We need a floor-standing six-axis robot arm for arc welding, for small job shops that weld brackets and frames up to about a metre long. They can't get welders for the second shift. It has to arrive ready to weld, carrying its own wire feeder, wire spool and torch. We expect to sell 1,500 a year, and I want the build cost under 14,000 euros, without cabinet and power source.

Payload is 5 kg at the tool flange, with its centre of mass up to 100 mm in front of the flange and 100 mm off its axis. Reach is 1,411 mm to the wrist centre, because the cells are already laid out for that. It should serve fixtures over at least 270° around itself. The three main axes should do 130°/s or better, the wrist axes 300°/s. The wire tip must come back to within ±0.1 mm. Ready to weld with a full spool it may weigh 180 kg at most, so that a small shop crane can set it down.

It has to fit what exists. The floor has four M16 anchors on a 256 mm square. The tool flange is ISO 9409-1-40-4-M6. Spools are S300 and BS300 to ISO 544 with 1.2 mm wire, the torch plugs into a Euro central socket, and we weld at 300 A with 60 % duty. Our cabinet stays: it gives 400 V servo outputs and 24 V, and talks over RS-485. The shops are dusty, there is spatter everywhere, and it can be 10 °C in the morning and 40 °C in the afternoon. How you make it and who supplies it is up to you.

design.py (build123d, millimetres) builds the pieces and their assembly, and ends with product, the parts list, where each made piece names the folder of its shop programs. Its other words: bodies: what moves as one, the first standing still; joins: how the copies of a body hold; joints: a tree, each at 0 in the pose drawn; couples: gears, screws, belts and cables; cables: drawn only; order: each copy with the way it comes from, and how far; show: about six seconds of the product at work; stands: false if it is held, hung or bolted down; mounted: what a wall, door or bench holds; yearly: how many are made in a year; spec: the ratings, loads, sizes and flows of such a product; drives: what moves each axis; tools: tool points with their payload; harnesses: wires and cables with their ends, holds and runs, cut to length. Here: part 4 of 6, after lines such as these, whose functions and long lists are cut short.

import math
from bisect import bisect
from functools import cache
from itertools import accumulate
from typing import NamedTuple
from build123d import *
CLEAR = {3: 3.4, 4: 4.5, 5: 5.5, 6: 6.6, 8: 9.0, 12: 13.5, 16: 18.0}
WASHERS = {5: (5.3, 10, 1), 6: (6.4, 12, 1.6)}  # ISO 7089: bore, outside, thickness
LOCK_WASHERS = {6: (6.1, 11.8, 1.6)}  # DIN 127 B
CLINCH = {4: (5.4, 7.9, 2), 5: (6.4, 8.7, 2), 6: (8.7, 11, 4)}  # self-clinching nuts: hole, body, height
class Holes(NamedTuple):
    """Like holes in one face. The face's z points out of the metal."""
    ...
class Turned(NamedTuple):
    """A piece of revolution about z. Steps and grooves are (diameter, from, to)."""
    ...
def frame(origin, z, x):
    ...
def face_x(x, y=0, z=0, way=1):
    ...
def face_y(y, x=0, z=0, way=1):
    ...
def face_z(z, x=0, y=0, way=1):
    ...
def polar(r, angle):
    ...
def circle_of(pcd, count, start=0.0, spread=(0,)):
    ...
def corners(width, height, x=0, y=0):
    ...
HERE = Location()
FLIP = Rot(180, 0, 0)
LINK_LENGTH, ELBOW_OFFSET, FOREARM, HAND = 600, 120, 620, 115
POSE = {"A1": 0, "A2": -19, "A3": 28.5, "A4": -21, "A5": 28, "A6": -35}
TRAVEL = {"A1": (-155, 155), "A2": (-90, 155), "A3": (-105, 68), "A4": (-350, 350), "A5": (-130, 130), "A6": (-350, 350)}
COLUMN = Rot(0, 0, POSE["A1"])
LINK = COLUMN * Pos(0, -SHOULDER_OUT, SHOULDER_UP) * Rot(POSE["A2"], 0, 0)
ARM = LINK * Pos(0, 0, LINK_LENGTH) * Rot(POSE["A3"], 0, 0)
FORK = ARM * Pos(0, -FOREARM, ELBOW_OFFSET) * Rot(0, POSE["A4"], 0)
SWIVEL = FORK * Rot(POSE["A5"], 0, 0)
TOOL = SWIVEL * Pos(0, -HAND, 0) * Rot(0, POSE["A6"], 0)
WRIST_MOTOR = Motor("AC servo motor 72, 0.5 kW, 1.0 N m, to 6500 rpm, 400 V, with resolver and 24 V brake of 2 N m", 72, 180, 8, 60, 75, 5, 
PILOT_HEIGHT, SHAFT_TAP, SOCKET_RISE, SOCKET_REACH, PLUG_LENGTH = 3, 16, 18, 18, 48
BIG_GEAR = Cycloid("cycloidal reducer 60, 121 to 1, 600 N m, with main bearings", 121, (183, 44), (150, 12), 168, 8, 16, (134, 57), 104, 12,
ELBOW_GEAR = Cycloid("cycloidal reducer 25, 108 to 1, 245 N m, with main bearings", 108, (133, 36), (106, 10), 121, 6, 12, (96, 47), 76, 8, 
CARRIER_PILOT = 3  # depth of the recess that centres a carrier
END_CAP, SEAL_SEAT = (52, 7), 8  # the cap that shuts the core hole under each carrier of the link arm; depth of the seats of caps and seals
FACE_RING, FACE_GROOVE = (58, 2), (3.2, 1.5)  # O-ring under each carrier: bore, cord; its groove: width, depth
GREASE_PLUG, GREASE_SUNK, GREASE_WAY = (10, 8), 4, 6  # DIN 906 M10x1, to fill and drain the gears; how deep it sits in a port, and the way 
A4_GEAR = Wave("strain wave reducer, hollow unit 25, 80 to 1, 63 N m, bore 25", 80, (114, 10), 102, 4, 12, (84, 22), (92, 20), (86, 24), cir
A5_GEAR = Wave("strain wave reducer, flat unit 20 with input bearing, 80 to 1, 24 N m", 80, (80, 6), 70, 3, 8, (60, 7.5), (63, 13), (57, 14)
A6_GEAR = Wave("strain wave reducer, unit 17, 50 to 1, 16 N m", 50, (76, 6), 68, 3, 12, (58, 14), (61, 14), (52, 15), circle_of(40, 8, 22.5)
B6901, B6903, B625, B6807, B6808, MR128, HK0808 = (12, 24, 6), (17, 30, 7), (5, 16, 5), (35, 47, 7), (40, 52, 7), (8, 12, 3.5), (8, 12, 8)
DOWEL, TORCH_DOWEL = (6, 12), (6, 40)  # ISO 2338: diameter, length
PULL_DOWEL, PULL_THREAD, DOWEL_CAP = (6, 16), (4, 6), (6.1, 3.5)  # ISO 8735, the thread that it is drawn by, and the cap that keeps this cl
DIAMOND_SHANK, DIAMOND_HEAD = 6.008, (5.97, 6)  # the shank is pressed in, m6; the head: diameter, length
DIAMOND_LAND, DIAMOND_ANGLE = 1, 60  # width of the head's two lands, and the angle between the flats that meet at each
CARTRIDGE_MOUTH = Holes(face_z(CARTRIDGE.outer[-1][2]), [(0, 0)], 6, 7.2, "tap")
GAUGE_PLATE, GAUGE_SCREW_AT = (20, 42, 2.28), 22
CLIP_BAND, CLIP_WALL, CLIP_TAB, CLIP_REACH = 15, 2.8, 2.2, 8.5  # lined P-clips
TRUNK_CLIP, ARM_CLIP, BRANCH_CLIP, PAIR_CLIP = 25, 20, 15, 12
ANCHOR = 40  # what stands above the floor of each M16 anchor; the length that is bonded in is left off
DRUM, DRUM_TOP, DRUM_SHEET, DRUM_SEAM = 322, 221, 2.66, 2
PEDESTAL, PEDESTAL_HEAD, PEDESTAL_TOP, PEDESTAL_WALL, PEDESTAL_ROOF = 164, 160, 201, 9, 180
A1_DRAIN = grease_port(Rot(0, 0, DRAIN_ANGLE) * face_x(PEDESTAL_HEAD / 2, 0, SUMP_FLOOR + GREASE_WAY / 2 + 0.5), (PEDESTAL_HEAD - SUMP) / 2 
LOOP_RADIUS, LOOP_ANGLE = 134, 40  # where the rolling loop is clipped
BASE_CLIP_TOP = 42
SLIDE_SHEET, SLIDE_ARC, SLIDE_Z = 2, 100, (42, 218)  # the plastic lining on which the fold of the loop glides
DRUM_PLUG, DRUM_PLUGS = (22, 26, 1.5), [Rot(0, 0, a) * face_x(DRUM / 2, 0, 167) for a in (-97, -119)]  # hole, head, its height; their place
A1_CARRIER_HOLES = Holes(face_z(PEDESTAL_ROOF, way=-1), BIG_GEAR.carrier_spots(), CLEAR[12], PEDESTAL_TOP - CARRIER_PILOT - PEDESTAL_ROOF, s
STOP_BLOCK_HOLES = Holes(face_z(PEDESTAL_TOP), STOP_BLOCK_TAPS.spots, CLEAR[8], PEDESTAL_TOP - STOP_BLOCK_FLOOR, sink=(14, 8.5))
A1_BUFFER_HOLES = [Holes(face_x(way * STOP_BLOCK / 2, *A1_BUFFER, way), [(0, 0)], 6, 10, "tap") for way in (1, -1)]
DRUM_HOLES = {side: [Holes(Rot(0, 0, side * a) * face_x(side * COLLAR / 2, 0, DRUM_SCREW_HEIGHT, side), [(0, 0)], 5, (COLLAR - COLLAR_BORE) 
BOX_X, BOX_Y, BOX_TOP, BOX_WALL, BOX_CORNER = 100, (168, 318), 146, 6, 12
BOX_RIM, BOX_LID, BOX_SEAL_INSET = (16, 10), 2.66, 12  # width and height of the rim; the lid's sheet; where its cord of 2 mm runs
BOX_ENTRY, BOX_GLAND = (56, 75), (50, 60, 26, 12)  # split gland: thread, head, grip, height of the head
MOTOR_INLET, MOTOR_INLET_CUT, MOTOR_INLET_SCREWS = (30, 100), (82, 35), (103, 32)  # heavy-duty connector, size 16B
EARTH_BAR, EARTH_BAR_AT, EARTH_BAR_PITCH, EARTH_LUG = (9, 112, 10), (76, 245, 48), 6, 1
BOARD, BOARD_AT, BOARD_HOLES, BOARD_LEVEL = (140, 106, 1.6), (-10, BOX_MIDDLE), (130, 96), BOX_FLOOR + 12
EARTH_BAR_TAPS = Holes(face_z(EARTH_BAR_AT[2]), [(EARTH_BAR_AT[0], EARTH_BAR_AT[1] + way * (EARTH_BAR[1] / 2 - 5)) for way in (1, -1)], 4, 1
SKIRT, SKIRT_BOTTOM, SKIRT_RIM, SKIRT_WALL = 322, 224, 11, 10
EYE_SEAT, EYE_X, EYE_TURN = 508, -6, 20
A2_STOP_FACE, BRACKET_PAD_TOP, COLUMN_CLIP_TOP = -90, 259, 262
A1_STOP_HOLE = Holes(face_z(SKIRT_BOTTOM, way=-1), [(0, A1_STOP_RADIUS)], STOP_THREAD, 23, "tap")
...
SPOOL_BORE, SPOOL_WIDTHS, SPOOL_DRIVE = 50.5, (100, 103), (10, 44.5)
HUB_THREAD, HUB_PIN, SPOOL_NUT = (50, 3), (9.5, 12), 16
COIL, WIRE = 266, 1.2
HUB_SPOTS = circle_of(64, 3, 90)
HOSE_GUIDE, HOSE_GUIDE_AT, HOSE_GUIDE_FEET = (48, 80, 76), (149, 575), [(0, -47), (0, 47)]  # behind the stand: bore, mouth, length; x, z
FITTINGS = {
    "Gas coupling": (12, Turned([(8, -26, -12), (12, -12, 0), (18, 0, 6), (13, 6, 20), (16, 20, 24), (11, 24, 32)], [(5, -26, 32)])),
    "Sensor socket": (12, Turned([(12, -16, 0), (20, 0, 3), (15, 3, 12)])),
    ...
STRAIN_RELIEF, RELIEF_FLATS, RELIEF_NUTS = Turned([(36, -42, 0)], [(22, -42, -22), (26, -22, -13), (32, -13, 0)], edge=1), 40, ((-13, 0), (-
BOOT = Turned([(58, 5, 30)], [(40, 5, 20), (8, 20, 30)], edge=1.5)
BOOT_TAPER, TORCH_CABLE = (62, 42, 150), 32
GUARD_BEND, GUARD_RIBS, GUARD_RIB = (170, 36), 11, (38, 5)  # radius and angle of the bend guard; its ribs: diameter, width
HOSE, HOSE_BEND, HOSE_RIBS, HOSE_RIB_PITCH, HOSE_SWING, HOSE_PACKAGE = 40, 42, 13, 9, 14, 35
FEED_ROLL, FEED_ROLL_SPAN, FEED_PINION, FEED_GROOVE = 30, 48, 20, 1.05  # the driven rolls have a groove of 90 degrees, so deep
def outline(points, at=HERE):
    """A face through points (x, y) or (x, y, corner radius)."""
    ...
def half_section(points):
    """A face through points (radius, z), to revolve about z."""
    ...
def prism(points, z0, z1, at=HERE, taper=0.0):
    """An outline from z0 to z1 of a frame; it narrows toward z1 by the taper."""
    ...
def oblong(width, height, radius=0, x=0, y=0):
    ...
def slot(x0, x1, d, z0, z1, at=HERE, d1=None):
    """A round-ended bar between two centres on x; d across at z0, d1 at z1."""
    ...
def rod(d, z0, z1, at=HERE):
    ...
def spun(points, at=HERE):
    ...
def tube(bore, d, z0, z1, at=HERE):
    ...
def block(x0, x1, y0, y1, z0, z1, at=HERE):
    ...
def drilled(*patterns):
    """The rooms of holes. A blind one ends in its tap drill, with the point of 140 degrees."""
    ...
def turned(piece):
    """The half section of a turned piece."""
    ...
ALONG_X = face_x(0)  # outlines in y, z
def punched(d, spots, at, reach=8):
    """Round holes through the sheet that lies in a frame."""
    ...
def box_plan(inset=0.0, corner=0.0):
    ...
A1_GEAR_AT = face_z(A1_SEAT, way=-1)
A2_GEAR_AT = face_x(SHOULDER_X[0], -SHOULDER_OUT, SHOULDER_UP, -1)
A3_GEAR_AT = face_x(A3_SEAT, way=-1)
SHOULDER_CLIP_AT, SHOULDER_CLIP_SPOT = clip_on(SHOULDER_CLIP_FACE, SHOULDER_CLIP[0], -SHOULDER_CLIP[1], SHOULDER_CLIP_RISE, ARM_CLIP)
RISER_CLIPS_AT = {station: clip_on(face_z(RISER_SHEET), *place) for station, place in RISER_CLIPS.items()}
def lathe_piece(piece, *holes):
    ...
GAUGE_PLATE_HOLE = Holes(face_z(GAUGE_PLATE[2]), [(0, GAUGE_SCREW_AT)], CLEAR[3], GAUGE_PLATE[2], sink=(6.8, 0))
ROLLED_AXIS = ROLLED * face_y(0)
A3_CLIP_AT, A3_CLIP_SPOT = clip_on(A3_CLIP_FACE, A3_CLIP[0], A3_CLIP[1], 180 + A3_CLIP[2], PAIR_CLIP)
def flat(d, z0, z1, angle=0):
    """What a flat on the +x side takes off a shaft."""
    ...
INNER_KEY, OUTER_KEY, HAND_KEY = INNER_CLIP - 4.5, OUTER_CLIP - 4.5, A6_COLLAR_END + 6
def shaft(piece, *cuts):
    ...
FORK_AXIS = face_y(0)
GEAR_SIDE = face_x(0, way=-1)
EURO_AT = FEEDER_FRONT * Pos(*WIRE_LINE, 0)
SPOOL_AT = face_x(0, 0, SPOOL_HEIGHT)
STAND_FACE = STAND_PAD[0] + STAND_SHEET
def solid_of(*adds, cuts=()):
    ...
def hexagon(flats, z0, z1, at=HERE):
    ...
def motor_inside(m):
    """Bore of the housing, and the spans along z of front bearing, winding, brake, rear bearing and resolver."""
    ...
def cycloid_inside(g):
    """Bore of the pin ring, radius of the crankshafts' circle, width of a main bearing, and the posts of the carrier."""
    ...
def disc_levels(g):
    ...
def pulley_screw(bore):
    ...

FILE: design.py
@cache
def make_screw(standard, d, length):
    """The head bears on z = 0 and the shank points down; a countersunk or set screw has its top there."""
    head = {3: 5.5, 4: 7, 5: 8.5, 6: 10, 8: 13, 12: 18}[d]
    key = {3: 2.5, 4: 3, 5: 4, 6: 5, 8: 6, 12: 10}[d] if standard == "ISO4762" else {3: 2, 4: 2.5, 5: 3, 6: 4}[d] if standard != "ISO4026" else d / 2
    top, points = {
        "ISO4762": (d, [(d / 2, 0), (head / 2, 0), (head / 2, 0.9 * d), (head / 2 - 0.1 * d, d)]),
        "ISO7380": (0.55 * d, [(d / 2, 0), (0.95 * d, 0), (0.95 * d, 0.1 * d), (0.75 * d, 0.38 * d), (0.4 * d, 0.55 * d)]),
        "ISO10642": (0, [(d / 2, -0.62 * d), (1.12 * d, 0)]),
        "ISO4026": (0, [(d / 2, 0)]),
    }[standard]
    with BuildPart() as screw:
        revolve(half_section([(0, -length), (0.38 * d, -length), (d / 2, 0.12 * d - length), *points, (0, top)]), Axis.Z)
        add(hexagon(key, top - 0.45 * d, top + 1), mode=Mode.SUBTRACT)
    return screw.part


def make_anchor_stud():
    return solid_of(spun([(0, -ANCHOR), (8, -ANCHOR), (8, -1), (7, 0), (0, 0)]))


def make_anchor_nut():
    return solid_of(hexagon(24, 0, 14.8), cuts=[rod(16, -1, 16)])


def make_dowel(size):
    r, length, edge = size[0] / 2, size[1], size[0] / 10
    return solid_of(spun([(0, 0), (r - edge, 0), (r, edge), (r, length - edge), (r - edge, length), (0, length)]))


def make_diamond_pin(length):
    """The head stands on z = 0. Its lands lie on y, so it gives way along x."""
    d, head = DIAMOND_HEAD
    waist = DIAMOND_LAND / 2 + d / 2 * math.tan(math.radians(DIAMOND_ANGLE / 2))
    with BuildPart() as pin:
        revolve(turned(Turned([(d, 0, head), (DIAMOND_SHANK, head, length)], edge=0.6)), Axis.Z)
        add([prism([(way * x, y) for x, y in ((DIAMOND_LAND / 2, d / 2), (waist, 0), (DIAMOND_LAND / 2, -d / 2), (d, -d), (d, d))], -1, head) for way in (1, -1)], mode=Mode.SUBTRACT)
    return pin.part


def with_pull_thread(pin):
    d, depth = PULL_THREAD
    return solid_of(pin, cuts=[rod(d, PULL_DOWEL[1] - depth, PULL_DOWEL[1])])


def make_dowel_cap():
    d, height = DOWEL_CAP
    return solid_of(rod(d, -height, 0), cuts=[rod(d - 1.6, -height, -0.8)])


def make_jack_screw():
    d, length = JACK_SCREW
    return solid_of(spun([(0, -length), (0.38 * d, -length), (d / 2, 0.12 * d - length), (d / 2, 0), (0, 0)]), hexagon(JACK_HEAD[0], 0, JACK_HEAD[1]))


def make_nose_nut():
    d, flats, height = NOSE_NUT
    return solid_of(hexagon(flats, 0, height) & spun([(0, 0), (flats / 2, 0), (flats, 0.3 * flats), (flats / 2, height), (0, height)]), cuts=[rod(d, -1, height + 1)])


def make_thread_insert():
    inner, outer, length = INSERT
    return solid_of(tube(inner, outer, -length, 0))


def make_washer(d):
    bore, outside, thick = WASHERS[d]
    return solid_of(tube(bore, outside, 0, thick))

def earth_way(k):
    """Where a wire goes into the earth bar."""
    x, y, z = EARTH_BAR_AT
    return face_x(x - EARTH_BAR[0] / 2, y + (k - 7.5) * EARTH_BAR_PITCH, z + 4, -1)


def make_earth_bar():
    (width, length, height), (x, y, z), ways = EARTH_BAR, EARTH_BAR_AT, [earth_way(k) for k in range(1, 15)]
    screws = [rod(4, z + height, z + height + 3, Pos(x, at.position.Y, 0)) for at in ways]
    return solid_of(prism(corners(width, length, x, y), z, z + height), *screws, cuts=[rod(4.2, -width, 0, at) for at in ways] + punched(CLEAR[4], EARTH_BAR_TAPS.spots, EARTH_BAR_TAPS.face, 12))


def make_lock_washer(d):
    bore, outside, thick = LOCK_WASHERS[d]
    return solid_of(tube(bore, outside, 0, thick), cuts=[block(0, outside, -0.15, 0.15, -1, 2)])


def make_fitting(name):
    return lathe_piece(FITTINGS[name][1])


def make_euro_socket():
    (side, thick), (stem, end, _) = EURO_FLANGE, EURO_SOCKET.outer[0]
    flange = prism(oblong(side, side, 6), 0, thick) - rod(stem, 0, thick)
    return solid_of(lathe_piece(EURO_SOCKET), flange, cuts=[flat(stem, end - 1, end + 14, 90), *punched(CLEAR[4], EURO_SCREWS, HERE)])


def make_strain_relief():
    bore = STRAIN_RELIEF.outer[0][0] - 3
    return solid_of(lathe_piece(STRAIN_RELIEF), *[hexagon(RELIEF_FLATS, *span) - rod(bore + 1.5, *span) for span in RELIEF_NUTS])


def make_clinch_nut(d):
    hole, outside, height = CLINCH[d]
    return solid_of(tube(d, outside, 0, height), tube(d, hole, -0.9, 0))


def make_panel_nut(d):
    return solid_of(hexagon({12: 16, 20: 25, 32: 38, 50: 56}[d], -4, 0), cuts=[rod(d, -5, 1)])


def make_clip(d):
    """A lined P-clip: the cable runs along y over the origin, the screw stands on +x."""
    reach, middle = d / 2 + CLIP_REACH, face_y(0, 0, d / 2 + CLIP_WALL)
    return solid_of(rod(d + 2 * CLIP_WALL, -CLIP_BAND / 2, CLIP_BAND / 2, middle), prism([(1, -7), (reach + 7, -7, 5), (reach + 7, 7, 5), (1, 7)], 0, CLIP_TAB), cuts=[rod(d, -10, 10, middle), rod(6.4, -1, 4, Pos(reach, 0, 0))])


def make_eye_bolt():
    """DIN 580 M12; the ring lies in the xz plane."""
    return solid_of(spun([(0, -20.5), (5, -20.5), (6, -19.5), (6, 0), (15, 0), (15, 4.5), (3.4, 10), (0, 10)]), Solid.make_torus(21, 6).moved(Pos(0, 0, 26.5) * Rot(90, 0, 0)))


def make_knob():
    return solid_of(spun([(0, -10), (2.5, -10), (2.5, 0), (14, 0), (13, 4), (6, 6), (0, 6)]), prism(oblong(7, 24, 3), 3, 18, taper=3))


def make_motor_inlet():
    """Bulkhead housing of size 16B with its insert; the flange lies on z = 0, outside the box."""
    w, h = MOTOR_INLET_CUT
    return solid_of(prism(oblong(113, 43, 4), 0, 4), prism(oblong(93, 43, 4), 0, 29), block(-w / 2 + 3, w / 2 - 3, -h / 2 + 1, h / 2 - 1, -14, 0), cuts=[prism(oblong(w, h, 2), 16, 30), *punched(CLEAR[4], corners(*MOTOR_INLET_SCREWS), HERE)])


def make_lid_seal():
    path = outline(box_plan(BOX_SEAL_INSET, BOX_CORNER), face_z(BOX_TOP - FACE_GROOVE[1] / 2)).outer_wire()
    with BuildPart() as seal:
        with BuildSketch(Plane(path @ 0, z_dir=path % 0)):
            Circle(FACE_RING[1] / 2)
        sweep(path=path)
    return seal.part


def make_split_gland():
    """Two halves and a slit rubber insert, which close round the finished harness."""
    d, head, grip, height = BOX_GLAND
    return lathe_piece(Turned([(d, -BOX_WALL - 7, 0), (head, 0, height)], [(d - 8, -BOX_WALL - 7, 0), (grip, 0, height)], edge=1))


TORCH_TAPS = Holes(face_y(TORCH_SEAT[1] - TORCH_OFFSET, 0, SPACER_Z, -1), TORCH_SPOTS, 6, 15)
NECK_END = Pos(0, -NECK_BEND[0], NECK_STRAIGHT) * Rot(NECK_BEND[1], 0, 0) * Pos(0, NECK_BEND[0], 0)


def make_collision_sensor():
    return shaft(SENSOR, block(-40, 40, -40, TORCH_SEAT[1] - TORCH_OFFSET, 0, 120), *drilled(TORCH_TAPS, TORCH_TAPS._replace(spots=TORCH_PIN_SPOTS, depth=TORCH_PIN_DEPTH + 0.5)))


def make_torch_neck():
    with BuildPart() as neck:
        add(tube(6, TORCH_NECK, TORCH_BODY.outer[-1][2], NECK_STRAIGHT))
        add(Solid.revolve(Face(Wire.make_circle(TORCH_NECK / 2), [Wire.make_circle(3)]).moved(Pos(0, 0, NECK_STRAIGHT)), NECK_BEND[1], Axis((0, -NECK_BEND[0], NECK_STRAIGHT), (1, 0, 0))))
        add([tube(6, TORCH_NECK, 0, NECK_RUN + 8, NECK_END), tube(6, 12, NECK_RUN + 8, NECK_RUN + 30, NECK_END)])
    return neck.part


def make_nozzle():
    d, length = NOZZLE
    return solid_of(spun([(TORCH_NECK / 2, 0), (d / 2 + 1, 0), (d / 2 + 1, 8), (d / 2, 9), (d / 2, length - 22), (8.5, length - 2), (7, length - 2), (TORCH_NECK / 2, length - 22)]))


def make_contact_tip():
    return solid_of(spun([(0.7, -6), (3, -6), (3, 0), (4, 0), (4, 22), (2, 28), (0.7, 28)]))


def along_guard(share):
    radius, angle = GUARD_BEND
    return Pos(0, radius, BOOT_TAPER[2]) * Rot(-share * angle, 0, 0) * Pos(0, -radius, 0)


def make_torch_boot():
    """The Euro plug with its ribbed bend guard, about the socket's axis."""
    wide, narrow, end = BOOT_TAPER
    with BuildPart() as boot:
        revolve(turned(BOOT), Axis.Z)
        add(spun([(4, 29), (wide / 2, 29, 2), (wide / 2, 60, 30), (narrow / 2, end - 12), (narrow / 2 + 1.5, end - 10), (narrow / 2 + 1.5, end), (4, end)]))
        add(Solid.revolve(Face(Wire.make_circle(TORCH_CABLE / 2 + 0.5), [Wire.make_circle(4)]).moved(along_guard(0)), GUARD_BEND[1], Axis((0, GUARD_BEND[0], end), (-1, 0, 0))))
        add([tube(TORCH_CABLE - 4, GUARD_RIB[0], -GUARD_RIB[1] - 1, -1, along_guard((k + 1) / GUARD_RIBS)) for k in range(GUARD_RIBS)])
    return boot.part


HOSE_END = Pos(0, -HOSE_BEND, 10) * Rot(90, 0, 0) * Pos(0, HOSE_BEND, 0)


def make_hose_elbow():
    """An M32 elbow with a length of corrugated conduit; it leaves along z and turns to -y."""
    ribs = [p for k in range(HOSE_RIBS) for p in ((HOSE / 2 - 3, HOSE_RIB_PITCH * k), (HOSE / 2 - 3, HOSE_RIB_PITCH * k + 2), (HOSE / 2 + 1, HOSE_RIB_PITCH * k + 4), (HOSE / 2 + 1, HOSE_RIB_PITCH * k + 7))]
    with BuildPart() as elbow:
        add([tube(26, 32, -16, 0), tube(26, 46, 0, 10)])
        add(Solid.revolve(Face(Wire.make_circle(HOSE / 2), [Wire.make_circle(13)]).moved(Pos(0, 0, 10)), 90, Axis((0, -HOSE_BEND, 10), (1, 0, 0))))
        add(spun([(13, 0), *ribs, (HOSE / 2 - 2, HOSE_RIB_PITCH * HOSE_RIBS), (13, HOSE_RIB_PITCH * HOSE_RIBS)], HOSE_END))
    return elbow.part


GUIDE_AXIS = face_y(0, 0, HOSE_GUIDE[1] / 2 + 8)


def make_hose_guide():
    """A sleeve with two trumpet mouths, through which the hose package slides; its foot lies on z = 0."""
    (bore, mouth, length), middle = HOSE_GUIDE, GUIDE_AXIS.position.Z
    sleeve = spun([(bore / 2, -length / 2, (mouth - bore) / 2 - 1), (mouth / 2, -length / 2), (mouth / 2, 4 - length / 2), (bore / 2 + 6, 4 - length / 2, 8), (bore / 2 + 6, length / 2 - 4, 8), (mouth / 2, length / 2 - 4), (mouth / 2, length / 2), (bore / 2, length / 2, (mouth - bore) / 2 - 1)], GUIDE_AXIS)
    return solid_of(sleeve, prism(oblong(24, 110, 5), 0, 6), block(-9, 9, -12, 12, 0, middle - bore / 2 - 2), cuts=punched(CLEAR[6], HOSE_GUIDE_FEET, HERE, 6))


def make_drum_plug():
    hole, head, height = DRUM_PLUG
    return solid_of(spun([(0, -2.5), (hole / 2 + 0.25, -2.5), (hole / 2 + 0.25, 0), (head / 2, 0), (head / 2, height, 1), (0, height)]))


DRIVE_FLOOR = FEEDER_FLOOR + FEEDER_SHEET
FEED_ROLL_Z = WIRE_LINE[1] - WIRE / math.sqrt(2) + FEED_GROOVE - FEED_ROLL / 2  # the wire lies on both flanks of the groove
PRESSURE_ROLL_Z = WIRE_LINE[1] + (WIRE + FEED_ROLL) / 2
ROLL_SPOTS = [(WIRE_DRIVE_Y + i * FEED_ROLL_SPAN / 2, z) for z in (FEED_ROLL_Z, PRESSURE_ROLL_Z) for i in (-1, 1)]
PRESSURE_ARM = (9, 55, 16)  # its pivot and its tension screw, from the middle of the drive; its height
PINION_SPOT = (WIRE_DRIVE_Y, FEED_ROLL_Z - 8.5)
DRIVE_FACE = WIRE_LINE[0] - 8
TENSION_KNOBS = [Pos(DRIVE_FACE - 6, WIRE_DRIVE_Y + way * PRESSURE_ARM[1], PRESSURE_ROLL_Z + PRESSURE_ARM[2] / 2) for way in (1, -1)]


def make_wire_drive():
    """Plastic frame with its foot, outlet block, wire guides, pivots, tension screws and gear motor, in the arm's frame."""
    x, y, wire = DRIVE_FACE, WIRE_DRIVE_Y, face_y(0, *WIRE_LINE)
    with BuildPart() as drive:
        add([block(x - 12, x, y - 65, y + 65, DRIVE_FLOOR, 262), block(x - 18, x - 12, y - 20, y + 20, 250, 290), block(-20, x, y - 60, y + 60, DRIVE_FLOOR, DRIVE_FLOOR + 6)])
        add([rod(72, -10, x - 12, face_x(0, y, 250)), rod(62, -68, -10, face_x(0, y, 250))])
        for way, knob in zip((1, -1), TENSION_KNOBS):
            add([block(x, x + 16, y + way * 44, y + way * 65, 245, 268), rod(6, x - 13, x, face_x(0, y + way * PRESSURE_ARM[0], PRESSURE_ROLL_Z)), rod(5, -20, 36, knob)])
        stem, (y0, y1), half = EURO_SOCKET.outer[0][0], OUTLET_Y, OUTLET_WIDTH / 2
        add([block(WIRE_LINE[0] - half, WIRE_LINE[0] + half, y0, y1, DRIVE_FLOOR + 14, OUTLET_TOP), block(x, x + 16, y0, y - 44, DRIVE_FLOOR, 268), block(x, OUTLET_FOOT[0] + 8, y0, y1, DRIVE_FLOOR, DRIVE_FLOOR + 6)])
        add([rod(stem + 0.1, y0, y1, wire), *drilled(OUTLET_SCREW)], mode=Mode.SUBTRACT)
        add([rod(3, -100, 100, wire), *punched(CLEAR[5], WIRE_DRIVE_FEET, face_z(DRIVE_FLOOR)), *punched(10.1, [*ROLL_SPOTS[:2], PINION_SPOT], face_x(x), 10.2)], mode=Mode.SUBTRACT)
    return drive.part


def make_pressure_arm():
    """It carries a pressure roll, and swings about the origin."""
    pivot, reach, height = PRESSURE_ARM
    return solid_of(slot(0, reach - pivot + 4, height, -11.5, -0.1), cuts=[rod(6.05, -12, 1), rod(10.1, -10.2, 1, Pos(FEED_ROLL_SPAN / 2 - pivot, 0, 0)), rod(6.5, -20, 20, face_y(0, reach - pivot, -6))])


def make_tension_knob():
    """The spring inside it bears on the arm's end with up to 60 N, which pinches the wire with 180 N."""
    return lathe_piece(Turned([(11, 0, 14), (16, 14, 40)], [(5, 0, 36), (0, 36, 40)], edge=1))


def make_feed_roll(d, groove=0.0):
    vee = [(d / 2, 8 - groove), (d / 2 - groove, 8), (d / 2, 8 + groove)] if groove else []
    return solid_of(rod(10, -10, 1), spun([(0, 0.3), (d / 2, 0.3), *vee, (d / 2, 13), (5, 13), (5, 17), (0, 17)]))


def make_gas_valve():
    return solid_of(block(-31, 31, -10, 10, 0, 3), block(-14, 14, -16, 16, 0, 26), rod(28, 26, 58), rod(8, -30, 30, face_y(0, 0, 14)), cuts=[rod(4, -31, 31, face_y(0, 0, 14)), *punched(CLEAR[5], [(24, 0), (-24, 0)], HERE)])


HUB_TAPS = Holes(face_z(STAND_FACE, way=-1), [(x, -y) for x, y in HUB_SPOTS], 6, 13)
HUB_SHOULDER, HUB_END = SPOOL_X[0] + SPOOL_WIDTHS[0] - 2, SPOOL_X[0] + SPOOL_WIDTHS[1] + SPOOL_NUT
DRIVE_PIN_AT = Pos(0, SPOOL_DRIVE[1], SPOOL_X[0])


def make_spool_axle():
    return solid_of(rod(80, STAND_FACE, STAND_FACE + 14), rod(24, STAND_FACE, HUB_END), rod(42, HUB_END, HUB_END + 4), cuts=drilled(HUB_TAPS))


def make_spool_hub():
    pin = lathe_piece(Turned([(HUB_PIN[0], -2, HUB_PIN[1])], edge=1)).moved(DRIVE_PIN_AT)
    return solid_of(tube(24.1, 110, STAND_FACE + 14, SPOOL_X[0]), tube(24.1, SPOOL_BORE - 0.3, SPOOL_X[0], HUB_SHOULDER), tube(24.1, HUB_THREAD[0], HUB_SHOULDER, HUB_END), pin)


def make_spool_nut():
    low, high = SPOOL_X[1], SPOOL_X[1] + SPOOL_NUT
    wings = [prism(oblong(6, 15, 2, 0, way * 35), low + 3, high - 2) for way in (1, -1)]
    return solid_of(lathe_piece(Turned([(88, low, low + 4), (SPOOL_TUBE, low + 4, high)], [(HUB_THREAD[0], low, high)], edge=1.5)), *wings)


def make_spool():
    (x0, x1), r, core, floor, (width, height) = SPOOL_X, SPOOL / 2, SPOOL_RECESS[0] / 2, SPOOL_X[1] - SPOOL_RECESS[1], SPOOL_RIB
    with BuildPart() as spool:
        revolve(half_section([(SPOOL_BORE / 2, x0), (r, x0), (r, x0 + 5), (core + 6, x0 + 5), (core + 6, x1 - 5), (r, x1 - 5), (r, x1), (core, x1), (core - 2, floor), (SPOOL_TUBE / 2, floor), (SPOOL_TUBE / 2, x1), (SPOOL_BORE / 2, x1)]), Axis.Z)
        add([tube(2 * core + 16, SPOOL - 8, x1 - height, x1), rod(SPOOL_DRIVE[0], 0, HUB_PIN[1] + 8, DRIVE_PIN_AT)], mode=Mode.SUBTRACT)
        with Locations((0, 0, x1 - height)), PolarLocations((core + r) / 2 + 2, SPOOL_RIBS):
            Box(r - core - 10, width, 2 * height)
    return spool.part


def make_wire_coil():
    return solid_of(tube(SPOOL_RECESS[0] + 12, COIL, SPOOL_X[0] + 5, SPOOL_X[1] - 5))


# ================================================================ where each copy sits, in the order in which the robot is built
# Screws and studs go in with medium thread locker, the grease plugs with sealant.
PLACES, BODIES, JOINS, JOINTS, COUPLES, MOTORS, CLIPS, CLIP_STEPS = {}, {"base": []}, [], [], [], {}, {}, []
SCREW_NAMES = {"ISO4762": "Cap screw", "ISO7380": "Button screw", "ISO10642": "Countersunk screw", "ISO4026": "Set screw"}
SCREWS = {}


def point(at, x=0, y=0, z=0):
    return [round(v, 4) for v in (at * Pos(x, y, z)).position]


def heading(at, x=0, y=0, z=1):
    return [round(v, 7) for v in ((at * Pos(x, y, z)).position - at.position).normalized()]


def put(name, body, *places):
    """Puts copies of a piece on a body, and gives their names."""
    copies = PLACES.setdefault(name, [])
    names = [f"{name}-{len(copies) + k + 1}" for k in range(len(places))]
    copies += places
    BODIES.setdefault(body, []).extend(names)
    return names


def fit(copies, at, travel, way=1):
    """The step that brings copies in along the z of a frame."""
    return [{"put": copies, "from": heading(at, z=way), "travel": travel}]


def lead(copies, at, *moves):
    """The step that brings copies in by the reverse of some moves in a frame."""
    return [{"put": copies, "path": [[round(v, 4) for v in (at * Pos(move)).position - at.position] for move in moves]}]


def group(name, steps, at, travel, way=1):
    return [{"group": name, "steps": steps}, *fit(["@" + name], at, travel, way)]


def screws(d, length, body, places, standard="ISO4762", reach=0):
    name = f"{SCREW_NAMES[standard]} M{d}x{length}"
    SCREWS[name] = standard, d, length
    return fit(put(name, body, *places), places[0], length + 5 + reach)


def washered(d, length, body, places):
    """Cap screws, each on a washer."""
    return fit(put(f"Washer M{d}", body, *places), places[0], length + 5) + screws(d, length, body, [at * Pos(0, 0, WASHERS[d][2]) for at in places])


def on(at, holes, below=None):
    """The places of the screws of a pattern of holes."""
    return [at * p for p in (holes.seats() if below is None else holes.places(below))]


def spots(at, points, z=0):
    return [at * Pos(x, y, z) for x, y in points]


def pressed(copies, into, how="press"):
    JOINS.extend([copy, into[0], how] for copy in copies if how)
    return copies


def bearing(name, at, housing, shaft, outer="press", inner="press"):
    """Housing and shaft are (body, copies) of what the rings are pressed to. Glue is retaining compound; a ring without a join slides on."""
    rings = [put(f"{name} {ring} ring", body, at) for ring, (body, _) in (("outer", housing), ("inner", shaft))]
    return [*pressed(rings[0], housing[1], outer), *pressed(rings[1], shaft[1], inner)]


def hinge(name, parent, body, at, way=1, **more):
    JOINTS.append({"name": name, "type": "hinge", "on": parent, "moves": body, "at": point(at), "axis": heading(at, z=way), **more})


def couple(follows, drive, ratio, first, second, **more):
    COUPLES.append({"follows": follows, "drive": drive, "ratio": ratio, "between": [first[0], second[0]], **more})


def motor(axis, size, m, body, at, rotor_at, toward):
    """A motor with what turns in it; its sockets open toward a way in its own frame."""
    turning, (front, _, _, rear, _) = f"{axis} rotor", motor_inside(m)[1]
    housing, stator = put(f"{size} motor housing", body, at), put(f"{size} motor stator", body, at)
    rotor = put(f"{size} motor rotor", turning, rotor_at)
    inside = put(f"{size} motor brake", body, at) + put(f"{size} motor resolver", body, at) + put(f"{size} motor bearing", body, at * Pos(0, 0, front[0]), at * Pos(0, 0, rear[0]))
    places = [at * frame((x, m.side / 2, z), (0, 1, 0), toward) for x, z in m.sockets]
    sockets = put(f"{size} motor socket", body, *places)
    MOTORS[axis] = {"stator": stator, "rotor": rotor, "sockets": sockets, "mouths": [p * face_x(SOCKET_REACH, 0, SOCKET_RISE) for p in places], "body": body, "motor": m, "at": at}
    return housing + stator + rotor + inside + sockets


def motor_screws(axis, length):
    m, at, body = (MOTORS[axis][key] for key in ("motor", "at", "body"))
    return (washered if m is WRIST_MOTOR else screws)(m.screw, length, body, spots(at * FLIP, circle_of(m.pcd, 4, 45), m.flange))


def motor_plugs(axis):
    drive = MOTORS[axis]
    drive["plugs"] = put("M23 plug" if drive["motor"].plug > WRIST_MOTOR.plug else "M17 plug", drive["body"], *drive["mouths"])
    return [step for plug, at in zip(drive["plugs"], drive["mouths"]) for step in fit([plug], at, 10)]


def cycloid(axis, size, g, housing, at, link, carrier_at, length):
    """A reducer with its input gear, screwed to the casting that carries its motor."""
    body, (_, cranks, width, _), (low, thick) = housing[0], cycloid_inside(g), disc_levels(g)
    fixed = put(f"{size} reducer case", body, at) + put(f"{size} reducer O-ring", body, at) + put(f"{size} reducer main bearing", body, at * Pos(0, 0, low - width - 1), at * Pos(0, 0, g.case[1] - width))
    carrier = put(f"{size} reducer carrier", link, carrier_at)
    inside = put(f"{size} reducer disc", link, carrier_at * Pos(0, 0, low), carrier_at * Pos(0, 0, low + 2 * thick + 1) * FLIP) + put(f"{size} reducer crankshaft", link, *spots(carrier_at, circle_of(2 * cranks, 3)))
    pinion = put(f"{size} reducer input gear", f"{axis} rotor", at)
    hinge(f"{axis} rotor", body, f"{axis} rotor", at, -1)
    couple(f"{axis} rotor", axis, g.ratio * (1 if axis == "A2" else -1), pinion, inside[-1:], unit=True)
    return fit(fixed + carrier + inside + pinion, at, 110) + screws(g.screw, length, body, spots(at, g.case_spots(), g.case[1]))


def grease_plugs(body, places):
    return [step for at in places for step in fit(put("Grease plug", body, at), at, 12)]


def face_ring(body, at):
    """The O-ring that keeps a reducer's grease from the screws of its carrier."""
    return fit(put("Face ring", body, at * Pos(0, 0, -CARRIER_PILOT - FACE_GROOVE[1] / 2)), at, 10)


def carrier_seals(housing, at):
    cap = pressed(put("End cap", housing[0], at * Pos(0, 0, -CARRIER_PILOT - SEAL_SEAT)), housing[1])
    return fit(cap, at, 15) + face_ring(housing[0], at)


def main_motor(axis, size, g, housing, gear_at, spin, length, draw_length):
    at = gear_at * Pos(0, 0, -g.motor_gap)
    seal = pressed(put("Shaft seal", housing[0], at * Pos(0, 0, PILOT_HEIGHT + 1.5)), housing[1])  # its lip faces the grease
    parts = motor(axis, size, g.motor, housing[0], at * Rot(0, 0, spin), at, (1 - spin / 90, 0, 0))
    return fit(seal, at, 20, -1) + fit(parts, at, 260, -1) + motor_screws(axis, length) + screws(6, draw_length, f"{axis} rotor", [gear_at * Pos(0, 0, g.carrier[1] - 3)])


def wave(axis, fixed, at, moving, output_at, driving, generator_at):
    """The three parts of a strain wave unit; its generator, and the part that the axis turns."""
    parts = put(f"{axis} reducer housing", fixed, at), put(f"{axis} reducer output", moving, output_at), put(f"{axis} wave generator", driving, generator_at)
    return [copy for part in parts for copy in part], parts[2], parts[axis != "A5"]


def clip(station, d, body, at, sheet=0, plate=None):
    """A P-clip, screwed to a casting, or to a nut that is clinched in a plate. Those at a station of the harness are closed round it once it is laid."""
    name, screw = put(f"P-clip {d}", body, at), at * Pos(d / 2 + CLIP_REACH, 0, 0)
    nut = clinch_nuts(6, (body, plate), [screw * Pos(0, 0, -sheet) * FLIP]) if plate else []
    steps = fit(name, at, 5) + screws(6, 12, body, [screw * Pos(0, 0, CLIP_TAB)])
    if not station:
        return nut + steps
    if station in ("base", "skirt"):  # those of the rolling loop lie under the skirt
        steps = [step for known in steps for step in lead(known["put"], at, (0, 0, 45), (-160, 0, 0))]
    CLIPS[station] = {"by": name[0], "at": point(at, z=d / 2 + CLIP_WALL), "along": heading(at, 0, 1, 0), "after": name[0]}
    CLIP_STEPS.extend(steps)
    return nut


def dowels(size, housing, places, way=1):
    """Pins that reach from each place along its z."""
    return fit(pressed(put("Dowel {}x{}".format(*size), housing[0], *places), housing[1]), places[0], size[1] + 2, way)


def diamond_pins(housing, places):
    """Pins whose heads stand out of a face at each place, and give way along its x."""
    return fit(pressed(put("Diamond pin", housing[0], *[at * Pos(0, 0, DIAMOND_HEAD[1]) * FLIP for at in places]), housing[1]), places[0], DOWEL[1] + 2)


def cartridge(body, at, plate_turn=None):
    if plate_turn is None:
        return fit(put("Zeroing cartridge", body, at), at, 12) + fit(put("Cartridge cap", body, at * CARTRIDGE_MOUTH.face), at, 7)
    plate = at * Rot(0, 0, plate_turn)
    return fit(put("Gauge plate", body, plate), plate, 5) + screws(3, 8, body, on(plate, GAUGE_PLATE_HOLE), "ISO10642") + cartridge(body, at * Pos(0, 0, GAUGE_PLATE[2]))


def buffers(body, places, name="Stop buffer"):
    return [step for at in places for step in fit(put(name, body, at), at, 14)]


def stop_studs(body, places):
    return fit(put("Stop stud", body, *places), places[0], 30)


def fitting(name, body, at, sheet, lift=0):
    nut = put(f"Panel nut M{FITTINGS[name][0]}", body, at * Pos(0, 0, -sheet))
    length = 5 - FITTINGS[name][1].outer[0][1]
    return fit(put(name, body, at), at, length) + (lead(nut, at, (0, 0, -length), (0, -lift, 0)) if lift else fit(nut, at, length, -1))


def clinch_nuts(d, housing, places):
    return [step for at in places for step in fit(pressed(put(f"Clinch nut M{d}", housing[0], at), housing[1]), at, 4)]


def both_sides(xs, points, inward=0):
    """Places on the two sides of a box, looking out; or, further in, looking in."""
    return [face_x(x - way * inward, y, z, -way if inward else way) for x, way in zip(xs, (-1, 1)) for y, z in points]


def mitre(hand, body, at, spindle, bore, length, travel=30):
    """A mitre gear, shrunk on a shaft, with its set screw on the flat. For the rod it is shrunk on a bush, which is set on the rod with retaining compound."""
    gear = put(f"{hand} mitre gear", body, at)
    if bore == ROD_SEAT:
        bush = pressed(pressed(put("Gear bush", body, at), gear), spindle, "glue")
        steps = group("bushed gear", [{"put": gear}] + fit(bush, at, 20), at, travel, -1)
    else:
        steps = fit(pressed(gear, spindle), at, travel, -1)
    return gear, steps + screws(4, length, body, [at * face_x(bore / 2 - FLAT + length, 0, BEVEL_SCREW_Z)], "ISO4026")


def gear_sleeve(hand, parent, at, name, body, turn, key=None):
    """A shaft with its mitre gear, in two bearings of C3 play with a spacer and a lip seal between them: the gear, the shaft, and the steps that build them."""
    turned_at = at * Rot(0, 0, turn)
    sleeve, spindle = (parent, put("Bearing sleeve", parent, at)), (body, put(name, body, turned_at))
    steps = [{"put": sleeve[1]}] + fit(pressed(put("Sleeve seal", parent, at * Pos(0, 0, 41)), sleeve[1]), at, 20) + fit(put("Bearing spacer", body, at), at, 25)
    for (_, z, _), side in zip(SLEEVE.inner[::2], (-1, 1)):
        steps += fit(bearing("Bearing 6903", at * Pos(0, 0, z), sleeve, spindle), at, 10, side)
    gear, more = mitre(hand, body, turned_at, spindle[1], B6903[0], 5)
    steps += fit(spindle[1], at, 50) + more + fit(put("Sleeve shim", parent, at), at, 45, -1) + fit(put("Sleeve ring", parent, at * Pos(0, 0, SLEEVE_RING_Z)), at, 45, -1)
    if key:
        key_at = turned_at * frame((B6903[0] / 2 - KEYSEAT, 0, key), (1, 0, 0), (0, 0, 1))
        steps += fit(pressed(put("Parallel key", body, key_at), spindle[1]), key_at, 5)
    hinge(body, parent, body, at)
    return gear, spindle, steps


def meshed(name, steps, at):
    """A shaft in its sleeve, whose gear goes into mesh with one that is there."""
    return [{"group": name, "steps": steps}, lead(["@" + name], at, (0, 0, 5), (0, 0, 65))[0] | {"lead": MESH_LEAD, "at": point(at)}] + sleeve_screws("fork", at)


def sleeve_screws(body, at):
    return screws(3, 8, body, on(at, SLEEVE_HOLES), "ISO10642")


def wrist_pulley(name, spindle, station, z, turn=0):
    """It is keyed or squared on its shaft, and set with retaining compound so that it has no play."""
    wheel = pressed(put(name, spindle[0], GEARS * Pos(station, 0, z) * Rot(0, 0, turn)), spindle[1], "glue")
    return wheel, fit(wheel, GEARS, 25) + (circlip(spindle[0], station, z + WRIST_PULLEY, spindle[1][0]) if spindle[0] != "A5 rod" else [])


def wrist_belt(k, axis, name, row, length, first, second):
    """A belt over two pulleys, and the ball bearing on an eccentric pin that tightens it. First and second are (body, pulley)."""
    belt, at, body = put(name, "fork", GEARS * Pos(0, 0, row + WRIST_PULLEY / 2)), GEARS * Pos(*ROLLER_SPOTS[k], 0), f"{axis} roller"
    pin = put(("Short roller pin", "Long roller pin")[k], "fork", at)
    rings = put("Bearing 6901 outer ring", body, at * Pos(0, 0, ROLLER_LEVELS[k])) + pressed(put("Bearing 6901 inner ring", "fork", at * Pos(0, 0, ROLLER_LEVELS[k])), pin, "glue")
    hinge(body, "fork", body, at)
    COUPLES.append({"follows": second[0], "drive": first[0], "between": second[1] + first[1], "belt": belt[0]})
    return [{"put": belt, "in_place": "wound"}] + group(body, [{"put": pin}] + fit(rings, at, 12), at, 30) + screws(4, length, "fork", on(at, ROLLER_PIN_HOLES[k][0]))


def circlip(body, station, z, axle):
    at = GEARS * Pos(station, 0, z)
    ring = put("Circlip", body, at)
    JOINS.append([ring[0], axle, "snap"])
    return fit(ring, at, 20)


def pulley(bore, spindle, at, travel, way):
    """A pulley and the screw that clamps its hub on the shaft."""
    wheel = pressed(put(f"Pulley bore {bore}", spindle[0], at), spindle[1], "clamp")
    screw = screws(3, 12, spindle[0], [at * pulley_screw(bore)])
    return wheel, fit(wheel, at, travel, way) + (screw if way > 0 else lead(screw[0]["put"], at, (0, 20, 0), (0, 0, -1), (0, 60, 0)))


def drum(name, side):
    half = put(name, "base", HERE)
    at = Rot(0, 0, side * (SLIDE_ARC / 2 + math.degrees(DRUM_SEAM / DRUM)) - 90)
    lining = fit(pressed(put("Slide lining", "base", at), half, "glue"), at * ALONG_X, 40, -1)
    plugs = [step for at in DRUM_PLUGS if side < 0 for step in fit(pressed(put("Drum plug", "base", at), half), at, 6)]
    steps = [{"group": name.lower(), "steps": [{"put": half}] + lining + plugs}] + lead(["@" + name.lower()], HERE, *([(240, 0, 0)] if side > 0 else [(-40, 0, 0), (0, 4.5, 0), (-200, 0, 0)]))
    return steps + [step for h in DRUM_HOLES[side] for step in screws(5, 12, "base", h.places(-DRUM_SHEET), "ISO7380")]


MITRE_PHASE = 180 / BEVEL_TEETH
ROD_AT, TUBE_AT, GEARS = FORK * face_y(A6_STATION) * Rot(0, 0, MITRE_PHASE), FORK * TUBE_STATION * Rot(0, 0, MITRE_PHASE), FORK * GEAR_SIDE
A4_TUBE_AT, HOUSING_AT, A6_UNIT_AT = ARM * ROLLED_AXIS, ARM * face_y(A4_SEAT, 0, ELBOW_OFFSET, -1), SWIVEL * HAND_STATION * Pos(0, 0, A6_SEAT)
TORCH = TOOL * face_y(0, way=-1)
TORCH_AT, BOOT_AT, SPOOL_PLACE = TORCH * Pos(0, TORCH_OFFSET, 0), ARM * EURO_AT, COLUMN * SPOOL_AT
ELBOW_AT = ARM * face_y(PLATE_Y[1], *HOSE_GLAND) * Rot(0, 0, 180 - HOSE_SWING)
RELIEF_AT = ARM * face_y(PLATE_Y[1] - PLATE_SHEET, *HOSE_GLAND)
CONDUIT_AT, BOARD_PLACE = ARM * face_y(PLATE_Y[1], *CONDUIT_GLAND), Pos(*BOARD_AT, BOARD_LEVEL)
LINKS = {name: (name, put(piece, name, at)) for name, piece, at in (("base", "Base", HERE), ("column", "Column", COLUMN), ("link arm", "Link arm", LINK), ("arm", "Arm", ARM), ("fork", "Fork", FORK), ("swivel", "Swivel housing", SWIVEL), ("flange", "Tool flange", TORCH))}


def set_axes():
    axes = COLUMN, LINK * ALONG_X, ARM * ALONG_X, FORK * FORK_AXIS, SWIVEL * ALONG_X, TOOL * FORK_AXIS
    for axis, parent, body, at in zip(POSE, LINKS, list(LINKS)[1:], axes):
        hinge(axis, parent, body, at, range=[q - POSE[axis] for q in TRAVEL[axis]])

def build_column():
    column = LINKS["column"]
    order = [{"put": LINKS["base"][1]}] + face_ring("base", face_z(PEDESTAL_TOP)) + grease_plugs("base", A1_DRAIN[0].places(GREASE_SUNK))
    order += fit(put("Stop block", "base", HERE), HERE, 30) + screws(8, 30, "base", STOP_BLOCK_HOLES.seats()) + buffers("base", [h.face for h in A1_BUFFER_HOLES])
    order += clip("base", TRUNK_CLIP, "base", face_z(BASE_CLIP_TOP, *polar(LOOP_RADIUS, LOOP_ANGLE)) * Rot(0, 0, LOOP_ANGLE + 180))
    steps = [{"put": column[1]}] + cycloid("A1", "Large", BIG_GEAR, column, COLUMN * A1_GEAR_AT, "base", A1_GEAR_AT, 60)
    steps += stop_studs("column", [on(COLUMN, A1_STOP_HOLE)[0] * Rot(0, 0, 90)]) + stop_studs("column", on(COLUMN, A2_STOP_HOLES))
    steps += fit(put("Gauge post", "column", COLUMN * GAUGE_POST_HOLE.face), COLUMN * GAUGE_POST_HOLE.face, 20)
    steps += grease_plugs("column", [on(COLUMN, mouth, GREASE_SUNK)[0] for mouth, _ in COLUMN_PORTS]) + main_motor("A1", "Large", BIG_GEAR, column, COLUMN * A1_GEAR_AT, 180, 25, 55)
    steps += clip("skirt", TRUNK_CLIP, "column", COLUMN * face_z(SKIRT_BOTTOM, *polar(LOOP_RADIUS, LOOP_ANGLE), -1) * Rot(0, 0, 180 - LOOP_ANGLE))
    order += group("column", steps, HERE, 60) + screws(12, 35, "base", A1_CARRIER_HOLES.seats())
    order += cycloid("A2", "Large", BIG_GEAR, column, COLUMN * A2_GEAR_AT, "link arm", LINK * face_x(HUBS[0].seat, way=-1), 60)
    order += main_motor("A2", "Large", BIG_GEAR, column, COLUMN * A2_GEAR_AT, 0, 25, 55)
    order += fit(put("Eye bolt", "column", on(COLUMN, EYE_HOLE)[0] * Rot(0, 0, EYE_TURN)), HERE, 25)
    order += cartridge("column", on(COLUMN, A1_GAUGE_HOLE)[0])
    bracket = put("Cable bracket", "column", COLUMN)
    order += fit(bracket, HERE, 10) + screws(6, 16, "column", on(COLUMN, BRACKET_HOLES, -CABLE_BRACKET[4]))
    riser, at = put("Riser plate", "column", COLUMN * RISER_AT), COLUMN * RISER_AT
    nuts = [step for station, (place, _) in RISER_CLIPS_AT.items() for step in clip(station, RISER_CLIPS[station][3], "column", at * place, RISER_SHEET, riser)]
    order += group("riser plate", [{"put": riser}] + nuts, at, 20) + screws(6, 12, "column", on(COLUMN, RISER_HOLES, -RISER_SHEET))
    for station, (x, y), d in zip(("column", "branch"), COLUMN_CLIP_HOLES.spots, (TRUNK_CLIP, PAIR_CLIP)):
        order += clip(station, d, "column", COLUMN * face_z(COLUMN_CLIP_TOP, x, y) * Rot(0, 0, math.degrees(math.atan2(y, x))) * Pos(-d / 2 - CLIP_REACH, 0, 0))
    return order + clip("shoulder", ARM_CLIP, "column", COLUMN * SHOULDER_CLIP_AT, CABLE_BRACKET[4], bracket)


def hub_screws(k, ring, length):
    """Of grade 12.9."""
    at = LINK * HUB_HOLES[k].face
    return fit(put(ring, "link arm", at), at, 80) + screws(HUBS[k].gear.carrier_screw, length, "link arm", on(LINK, HUB_HOLES[k], -CLAMP_RING_SHEET))


def build_arm():
    link, arm = LINKS["link arm"], LINKS["arm"]
    steps = [{"put": link[1]}] + buffers("link arm", [LINK * h.face for h in BUFFER_HOLES]) + [step for at in HUB_FACES for step in carrier_seals(link, LINK * at)]
    steps += diamond_pins(link, [on(LINK, holes)[0] for holes in HUB_DOWEL_HOLES]) + cartridge("link arm", on(LINK, A2_GAUGE_HOLE)[0])
    order = group("link arm", steps, LINK * ALONG_X, 60, -1) + hub_screws(0, "Shoulder clamp ring", 45)
    steps = [{"put": arm[1]}] + cycloid("A3", "Elbow", ELBOW_GEAR, arm, ARM * A3_GEAR_AT, "link arm", LINK * face_x(A3_SEAT, 0, LINK_LENGTH, -1), 50)
    steps += fit(put("Seat ring", "arm", A4_TUBE_AT * Pos(0, 0, SEAT_RING_Y)), A4_TUBE_AT, 70) + stop_studs("arm", on(ARM, A3_STOP_HOLES)) + grease_plugs("arm", [ARM * h.face for h in A3_GREASE_HOLES])
    steps += main_motor("A3", "Elbow", ELBOW_GEAR, arm, ARM * A3_GEAR_AT, 0, 20, 80) + cartridge("arm", on(ARM, A3_GAUGE_HOLE)[0])
    order += group("arm", steps, ARM * ALONG_X, 80) + hub_screws(1, "Elbow clamp ring", 35)
    for name, holes in zip(("Shoulder cover", "Elbow cover"), HUB_COVER_HOLES):
        order += fit(put(name, "link arm", LINK * holes.face), LINK * holes.face, 5) + screws(4, 8, "link arm", on(LINK, holes, -COVER_SHEET), "ISO7380")
    bracket = put("Elbow bracket", "arm", ARM)
    order += group("elbow bracket", [{"put": bracket}] + clip("A3", PAIR_CLIP, "arm", ARM * A3_CLIP_AT, PLATE_SHEET, bracket), ARM * A3_PAD_HOLES.face, 20) + screws(6, 16, "arm", on(ARM, A3_PAD_HOLES, -PLATE_SHEET))
    return order + [step for station, holes in zip(("link low", "link high"), LINK_CLIP_HOLES) for step in clip(station, ARM_CLIP, "link arm", LINK * holes.face)]


def build_wrist():
    fork, swivel = LINKS["fork"], LINKS["swivel"]

    # the two inner drive shafts and the cross shafts that they turn
    a6_rod = ("A6 rotor", put("A6 rod", "A6 rotor", ROD_AT))
    tube_mitre, a5_tube, steps = gear_sleeve("Left", "fork", FORK * TUBE_STATION, "A5 tube", "A5 tube", MITRE_PHASE)
    rod_steps = [{"put": a6_rod[1]}]
    rings = [fit(pressed(put("Snap ring", "A6 rotor", ROD_AT * Pos(0, 0, z)), a6_rod[1], "snap"), ROD_AT, 110, way) for z, way in zip(SNAP_RINGS, (-1, 1))]
    rod_steps += rings[0]
    for z in ROD_BEARINGS:
        rod_steps += fit(bearing("Bearing MR128", ROD_AT * Pos(0, 0, z), a5_tube, a6_rod, None, None), ROD_AT, A6_ROD_END - z + 5)
        rod_steps += fit(put("Distance tube", "A6 rotor", ROD_AT * Pos(0, 0, z + MR128[2])), ROD_AT, A6_ROD_END - z + 5) if z < ROD_BEARINGS[-1] else rings[1]
    steps += fit(pressed(put("Rod seal", "A5 tube", TUBE_AT * Pos(0, 0, SHAFT_START + 1)), a5_tube[1]), TUBE_AT, 10, -1) + group("rod", rod_steps, ROD_AT, A6_ROD_END + 30)
    rod_mitre, more = mitre("Left", "A6 rotor", ROD_AT, a6_rod[1], ROD_SEAT, 10, 60)
    order = [{"put": fork[1]}] + group("drive shafts", steps + more, ROD_AT, 135) + sleeve_screws("fork", FORK * TUBE_STATION)
    order += fit(put("Rod washer", "A6 rotor", FORK * FORK_AXIS), ROD_AT, 35, -1) + fit(bearing("Bearing 625", FORK * face_y(NOSE_BEARING_Y), fork, a6_rod, None, None), ROD_AT, 35, -1)
    order += fit(put("Nose nut", "A6 rotor", FORK * face_y(NOSE_BEARING_Y, way=-1)), ROD_AT, 30, -1) + fit(put("Nose plug", "fork", FORK * NOSE_HOLE.face), ROD_AT, 30, -1)
    a6_mitre, a6_cross, steps = gear_sleeve("Right", "fork", FORK * STATIONS[1], "A6 cross shaft", "A6 cross shaft", 0, INNER_KEY)
    order += meshed("A6 cross shaft", steps, FORK * STATIONS[1])
    a5_mitre, a5_cross, steps = gear_sleeve("Right", "fork", FORK * STATIONS[2], "A5 cross shaft", "A5 cross shaft", 0, OUTER_KEY)
    order += meshed("A5 cross shaft", steps, FORK * STATIONS[2]) + grease_plugs("fork", [FORK * h.face for h in FORK_GREASE_HOLES])

    # A4: reducer, housing and outer tube
    unit, a4_generator, a4_output = wave("A4", "arm", HOUSING_AT, "fork", FORK * face_y(FOREARM + A4_SEAT, way=-1), "A4 tube", A4_TUBE_AT * Pos(0, 0, A4_SEAT) * FLIP)
    a4_tube, coupling_at = ("A4 tube", put("A4 tube", "A4 tube", A4_TUBE_AT * Pos(0, 0, A4_TUBE_FRONT))), A4_TUBE_AT * Pos(0, 0, A4_COUPLING_Y)
    steps = [{"put": unit}] + fit(pressed(pressed(put("A4 coupling", "A4 tube", coupling_at), a4_generator), a4_tube[1]), A4_TUBE_AT, 25) + fit(a4_tube[1], A4_TUBE_AT, 25)
    steps += fit(put("Creep ring", "A4 tube", A4_TUBE_AT * Pos(0, 0, A4_TUBE_FRONT + CREEP_RING_Z)), A4_TUBE_AT, 10)
    steps += screws(5, 6, "A4 tube", on(coupling_at, A4_SET_SCREWS, (A4_COUPLING.outer[0][0] - B6807[0]) / 2 + FLAT - 6), "ISO4026")
    steps += fit(put("Wrist housing", "arm", HOUSING_AT), A4_TUBE_AT, 550) + screws(4, 20, "arm", spots(HOUSING_AT, A4_GEAR.flange_spots(), A4_GEAR.flange[1]))
    steps += cartridge("arm", on(HOUSING_AT, A4_GAUGE_HOLES[0])[0], -90)
    order += group("A4 drive", steps, A4_TUBE_AT, 620) + screws(4, 20, "fork", on(FORK, FORK_HOLES), reach=30) + buffers("fork", [FORK * h.face for h in A5_BUFFER_HOLES], "Wrist buffer")
    order += fit(bearing("Bearing 6903", A4_TUBE_AT * Pos(0, 0, A5_BEARING_Y), a4_tube, a5_tube, outer=None), A4_TUBE_AT, 55)

    # the swivel with the reducers of A5 and A6
    hand_turn = MITRE_PHASE - POSE["A5"]
    hand_mitre, hand_shaft, steps = gear_sleeve("Left", "swivel", SWIVEL * HAND_STATION, "A6 input shaft", "A6 input shaft", hand_turn, HAND_KEY)
    steps = [{"put": swivel[1]}] + group("A6 input shaft", steps, A6_UNIT_AT, 80) + sleeve_screws("swivel", SWIVEL * HAND_STATION)
    unit, a6_generator, a6_output = wave("A6", "swivel", A6_UNIT_AT, "flange", TORCH * Pos(0, 0, A6_SEAT - HAND), "A6 input shaft", A6_UNIT_AT * Rot(0, 0, hand_turn))
    steps += fit(put("A6 pilot ring", "swivel", A6_UNIT_AT * Pos(0, 0, PILOT_RING_Z)), A6_UNIT_AT, 10)
    steps += fit(unit, A6_UNIT_AT, 40) + screws(3, 12, "swivel", spots(A6_UNIT_AT, A6_GEAR.flange_spots(), A6_GEAR.flange[1]))
    steps += screws(A6_DRAW_HOLE.d, 12, "A6 input shaft", [A6_UNIT_AT * Pos(0, 0, A6_DRAW_SEAT)], reach=10) + grease_plugs("flange", on(TORCH * Pos(0, 0, A6_SEAT - HAND), A6_PLUG_HOLE, A6_PLUG_HOLE.depth - GREASE_PLUG[1]))
    steps += fit(LINKS["flange"][1], TORCH, 5) + screws(3, 12, "flange", on(TORCH, FLANGE_SCREW_HOLES))
    generator_at = FORK * face_x(A5_SEAT) * Rot(0, 0, ROD_TURN)
    unit, a5_generator, a5_output = wave("A5", "swivel", SWIVEL * face_x(A5_SEAT), "fork", FORK * face_x(A5_SEAT), "A5 rod", generator_at)
    steps += fit(put("A5 pilot ring", "swivel", SWIVEL * face_x(A5_SEAT + PILOT_RING_Z)), SWIVEL * ALONG_X, 20)
    steps += fit(unit, SWIVEL * ALONG_X, 15) + screws(3, 12, "swivel", spots(SWIVEL * face_x(A5_SEAT), A5_GEAR.flange_spots(), A5_GEAR.flange[1]))
    axis_mitre, hollow, axis_steps = gear_sleeve("Right", "fork", FORK * STATIONS[0], "Hollow shaft", "A6 hollow shaft", 0, INNER_KEY)
    for name, z in (("Needle bearing", SHAFT_START + NEEDLE_SEAT[1] - HK0808[2]), ("Rod seal", SHAFT_START + 1)):
        axis_steps += fit(pressed(put(name, hollow[0], GEARS * Pos(0, 0, z)), hollow[1]), GEARS, z, -1)
    steps += fit(bearing("Bearing 6808", SWIVEL * GEAR_SIDE * Pos(0, 0, -SWIVEL_FAR - SWIVEL_BEARING_DEPTH), swivel, ("fork", axis_steps[0]["put"]), "glue", None), GEARS, 10)
    order += group("swivel", steps, FORK * FORK_AXIS, 90, -1) + meshed("A6 hollow shaft", axis_steps, FORK * STATIONS[0])
    for name, at in zip(("Pull dowel", "Diamond pull dowel"), on(FORK, CHEEK_DOWEL_HOLES, PULL_DOWEL_SUNK + PULL_DOWEL[1])):
        order += fit(pressed(put(name, "fork", at), fork[1]), FORK * ALONG_X, 25)
    order += screws(4, 16, "fork", on(FORK, CHEEK_HOLES))
    order += fit(pressed(put("Dowel cap", "fork", *on(FORK, CHEEK_DOWEL_HOLES)), fork[1]), FORK * ALONG_X, 6)
    order += cartridge("swivel", on(SWIVEL, SWIVEL_GAUGE_HOLES[0])[0], 0) + cartridge("fork", on(FORK, A5_GAUGE_HOLE)[0])

    # the two belts in the far cheek and their cover
    (first, steps), (second, more) = wrist_pulley("Plain pulley", hollow, 0, INNER_ROW), wrist_pulley("Flanged pulley", a6_cross, A6_STATION, INNER_ROW)
    order += steps + more + wrist_belt(0, "A6", "A6 wrist belt", INNER_ROW, 20, (hollow[0], first), (a6_cross[0], second))
    a5_rod = ("A5 rod", put("A5 rod", "A5 rod", GEARS * Rot(0, 0, -ROD_TURN)))
    order += fit(a5_rod[1], GEARS, 115) + screws(4, 5, "A5 rod", on(generator_at, ROD_SCREW_HOLE, SQUARE_PLAY / 2), "ISO4026", 35) + grease_plugs("swivel", [SWIVEL * h.face for h in SWIVEL_GREASE_HOLES])
    (first, steps), (second, more) = wrist_pulley("Rod pulley", a5_rod, 0, OUTER_ROW, -ROD_TURN), wrist_pulley("Flanged pulley", a5_cross, A5_STATION, OUTER_ROW)
    order += steps + more + wrist_belt(1, "A5", "A5 wrist belt", OUTER_ROW, 30, (a5_rod[0], first), (a5_cross[0], second))
    cover_at = GEARS * Pos(0, 0, GEAR_RIM)
    order += fit(put("Gear cover", "fork", cover_at), GEARS, 20) + screws(4, 12, "fork", on(cover_at, GEAR_COVER_HOLES))  # the cover is bedded on flange sealant

    # The drives of A5 and A6 pass through A4, and that of A6 also through A5, so their motors make up for the turns of those axes.
    hinge("A4 tube", "arm", "A4 tube", A4_TUBE_AT)
    hinge("A5 rod", "fork", "A5 rod", GEARS)
    hinge("A6 rotor", "fork", "A6 rotor", ROD_AT)
    couple("A4 tube", "A4", -A4_GEAR.ratio, a4_generator, a4_output, unit=True)
    couple("A5 rod", "A5", -A5_GEAR.ratio - 1, a5_generator, a5_output, unit=True)
    couple("A6 input shaft", "A6", A6_GEAR.ratio, a6_generator, a6_output, unit=True)
    couple("A5 tube", "A5 cross shaft", -1, tube_mitre, a5_mitre)
    couple("A6 hollow shaft", "A6 input shaft", -1, axis_mitre, hand_mitre)
    couple("A6 rotor", "A6 cross shaft", -1, rod_mitre, a6_mitre)
    order = group("wrist", order, A4_TUBE_AT, 500, -1)
    for at, (x, y) in zip(on(ARM, WRIST_HOLES), WRIST_HOLES.spots):
        order += [{"put": screws(6, 25, "arm", [at])[0]["put"], "path": [[26 * v for v in heading(at)], [50 * v for v in heading(at, x, y, 0)]]}]
    return order
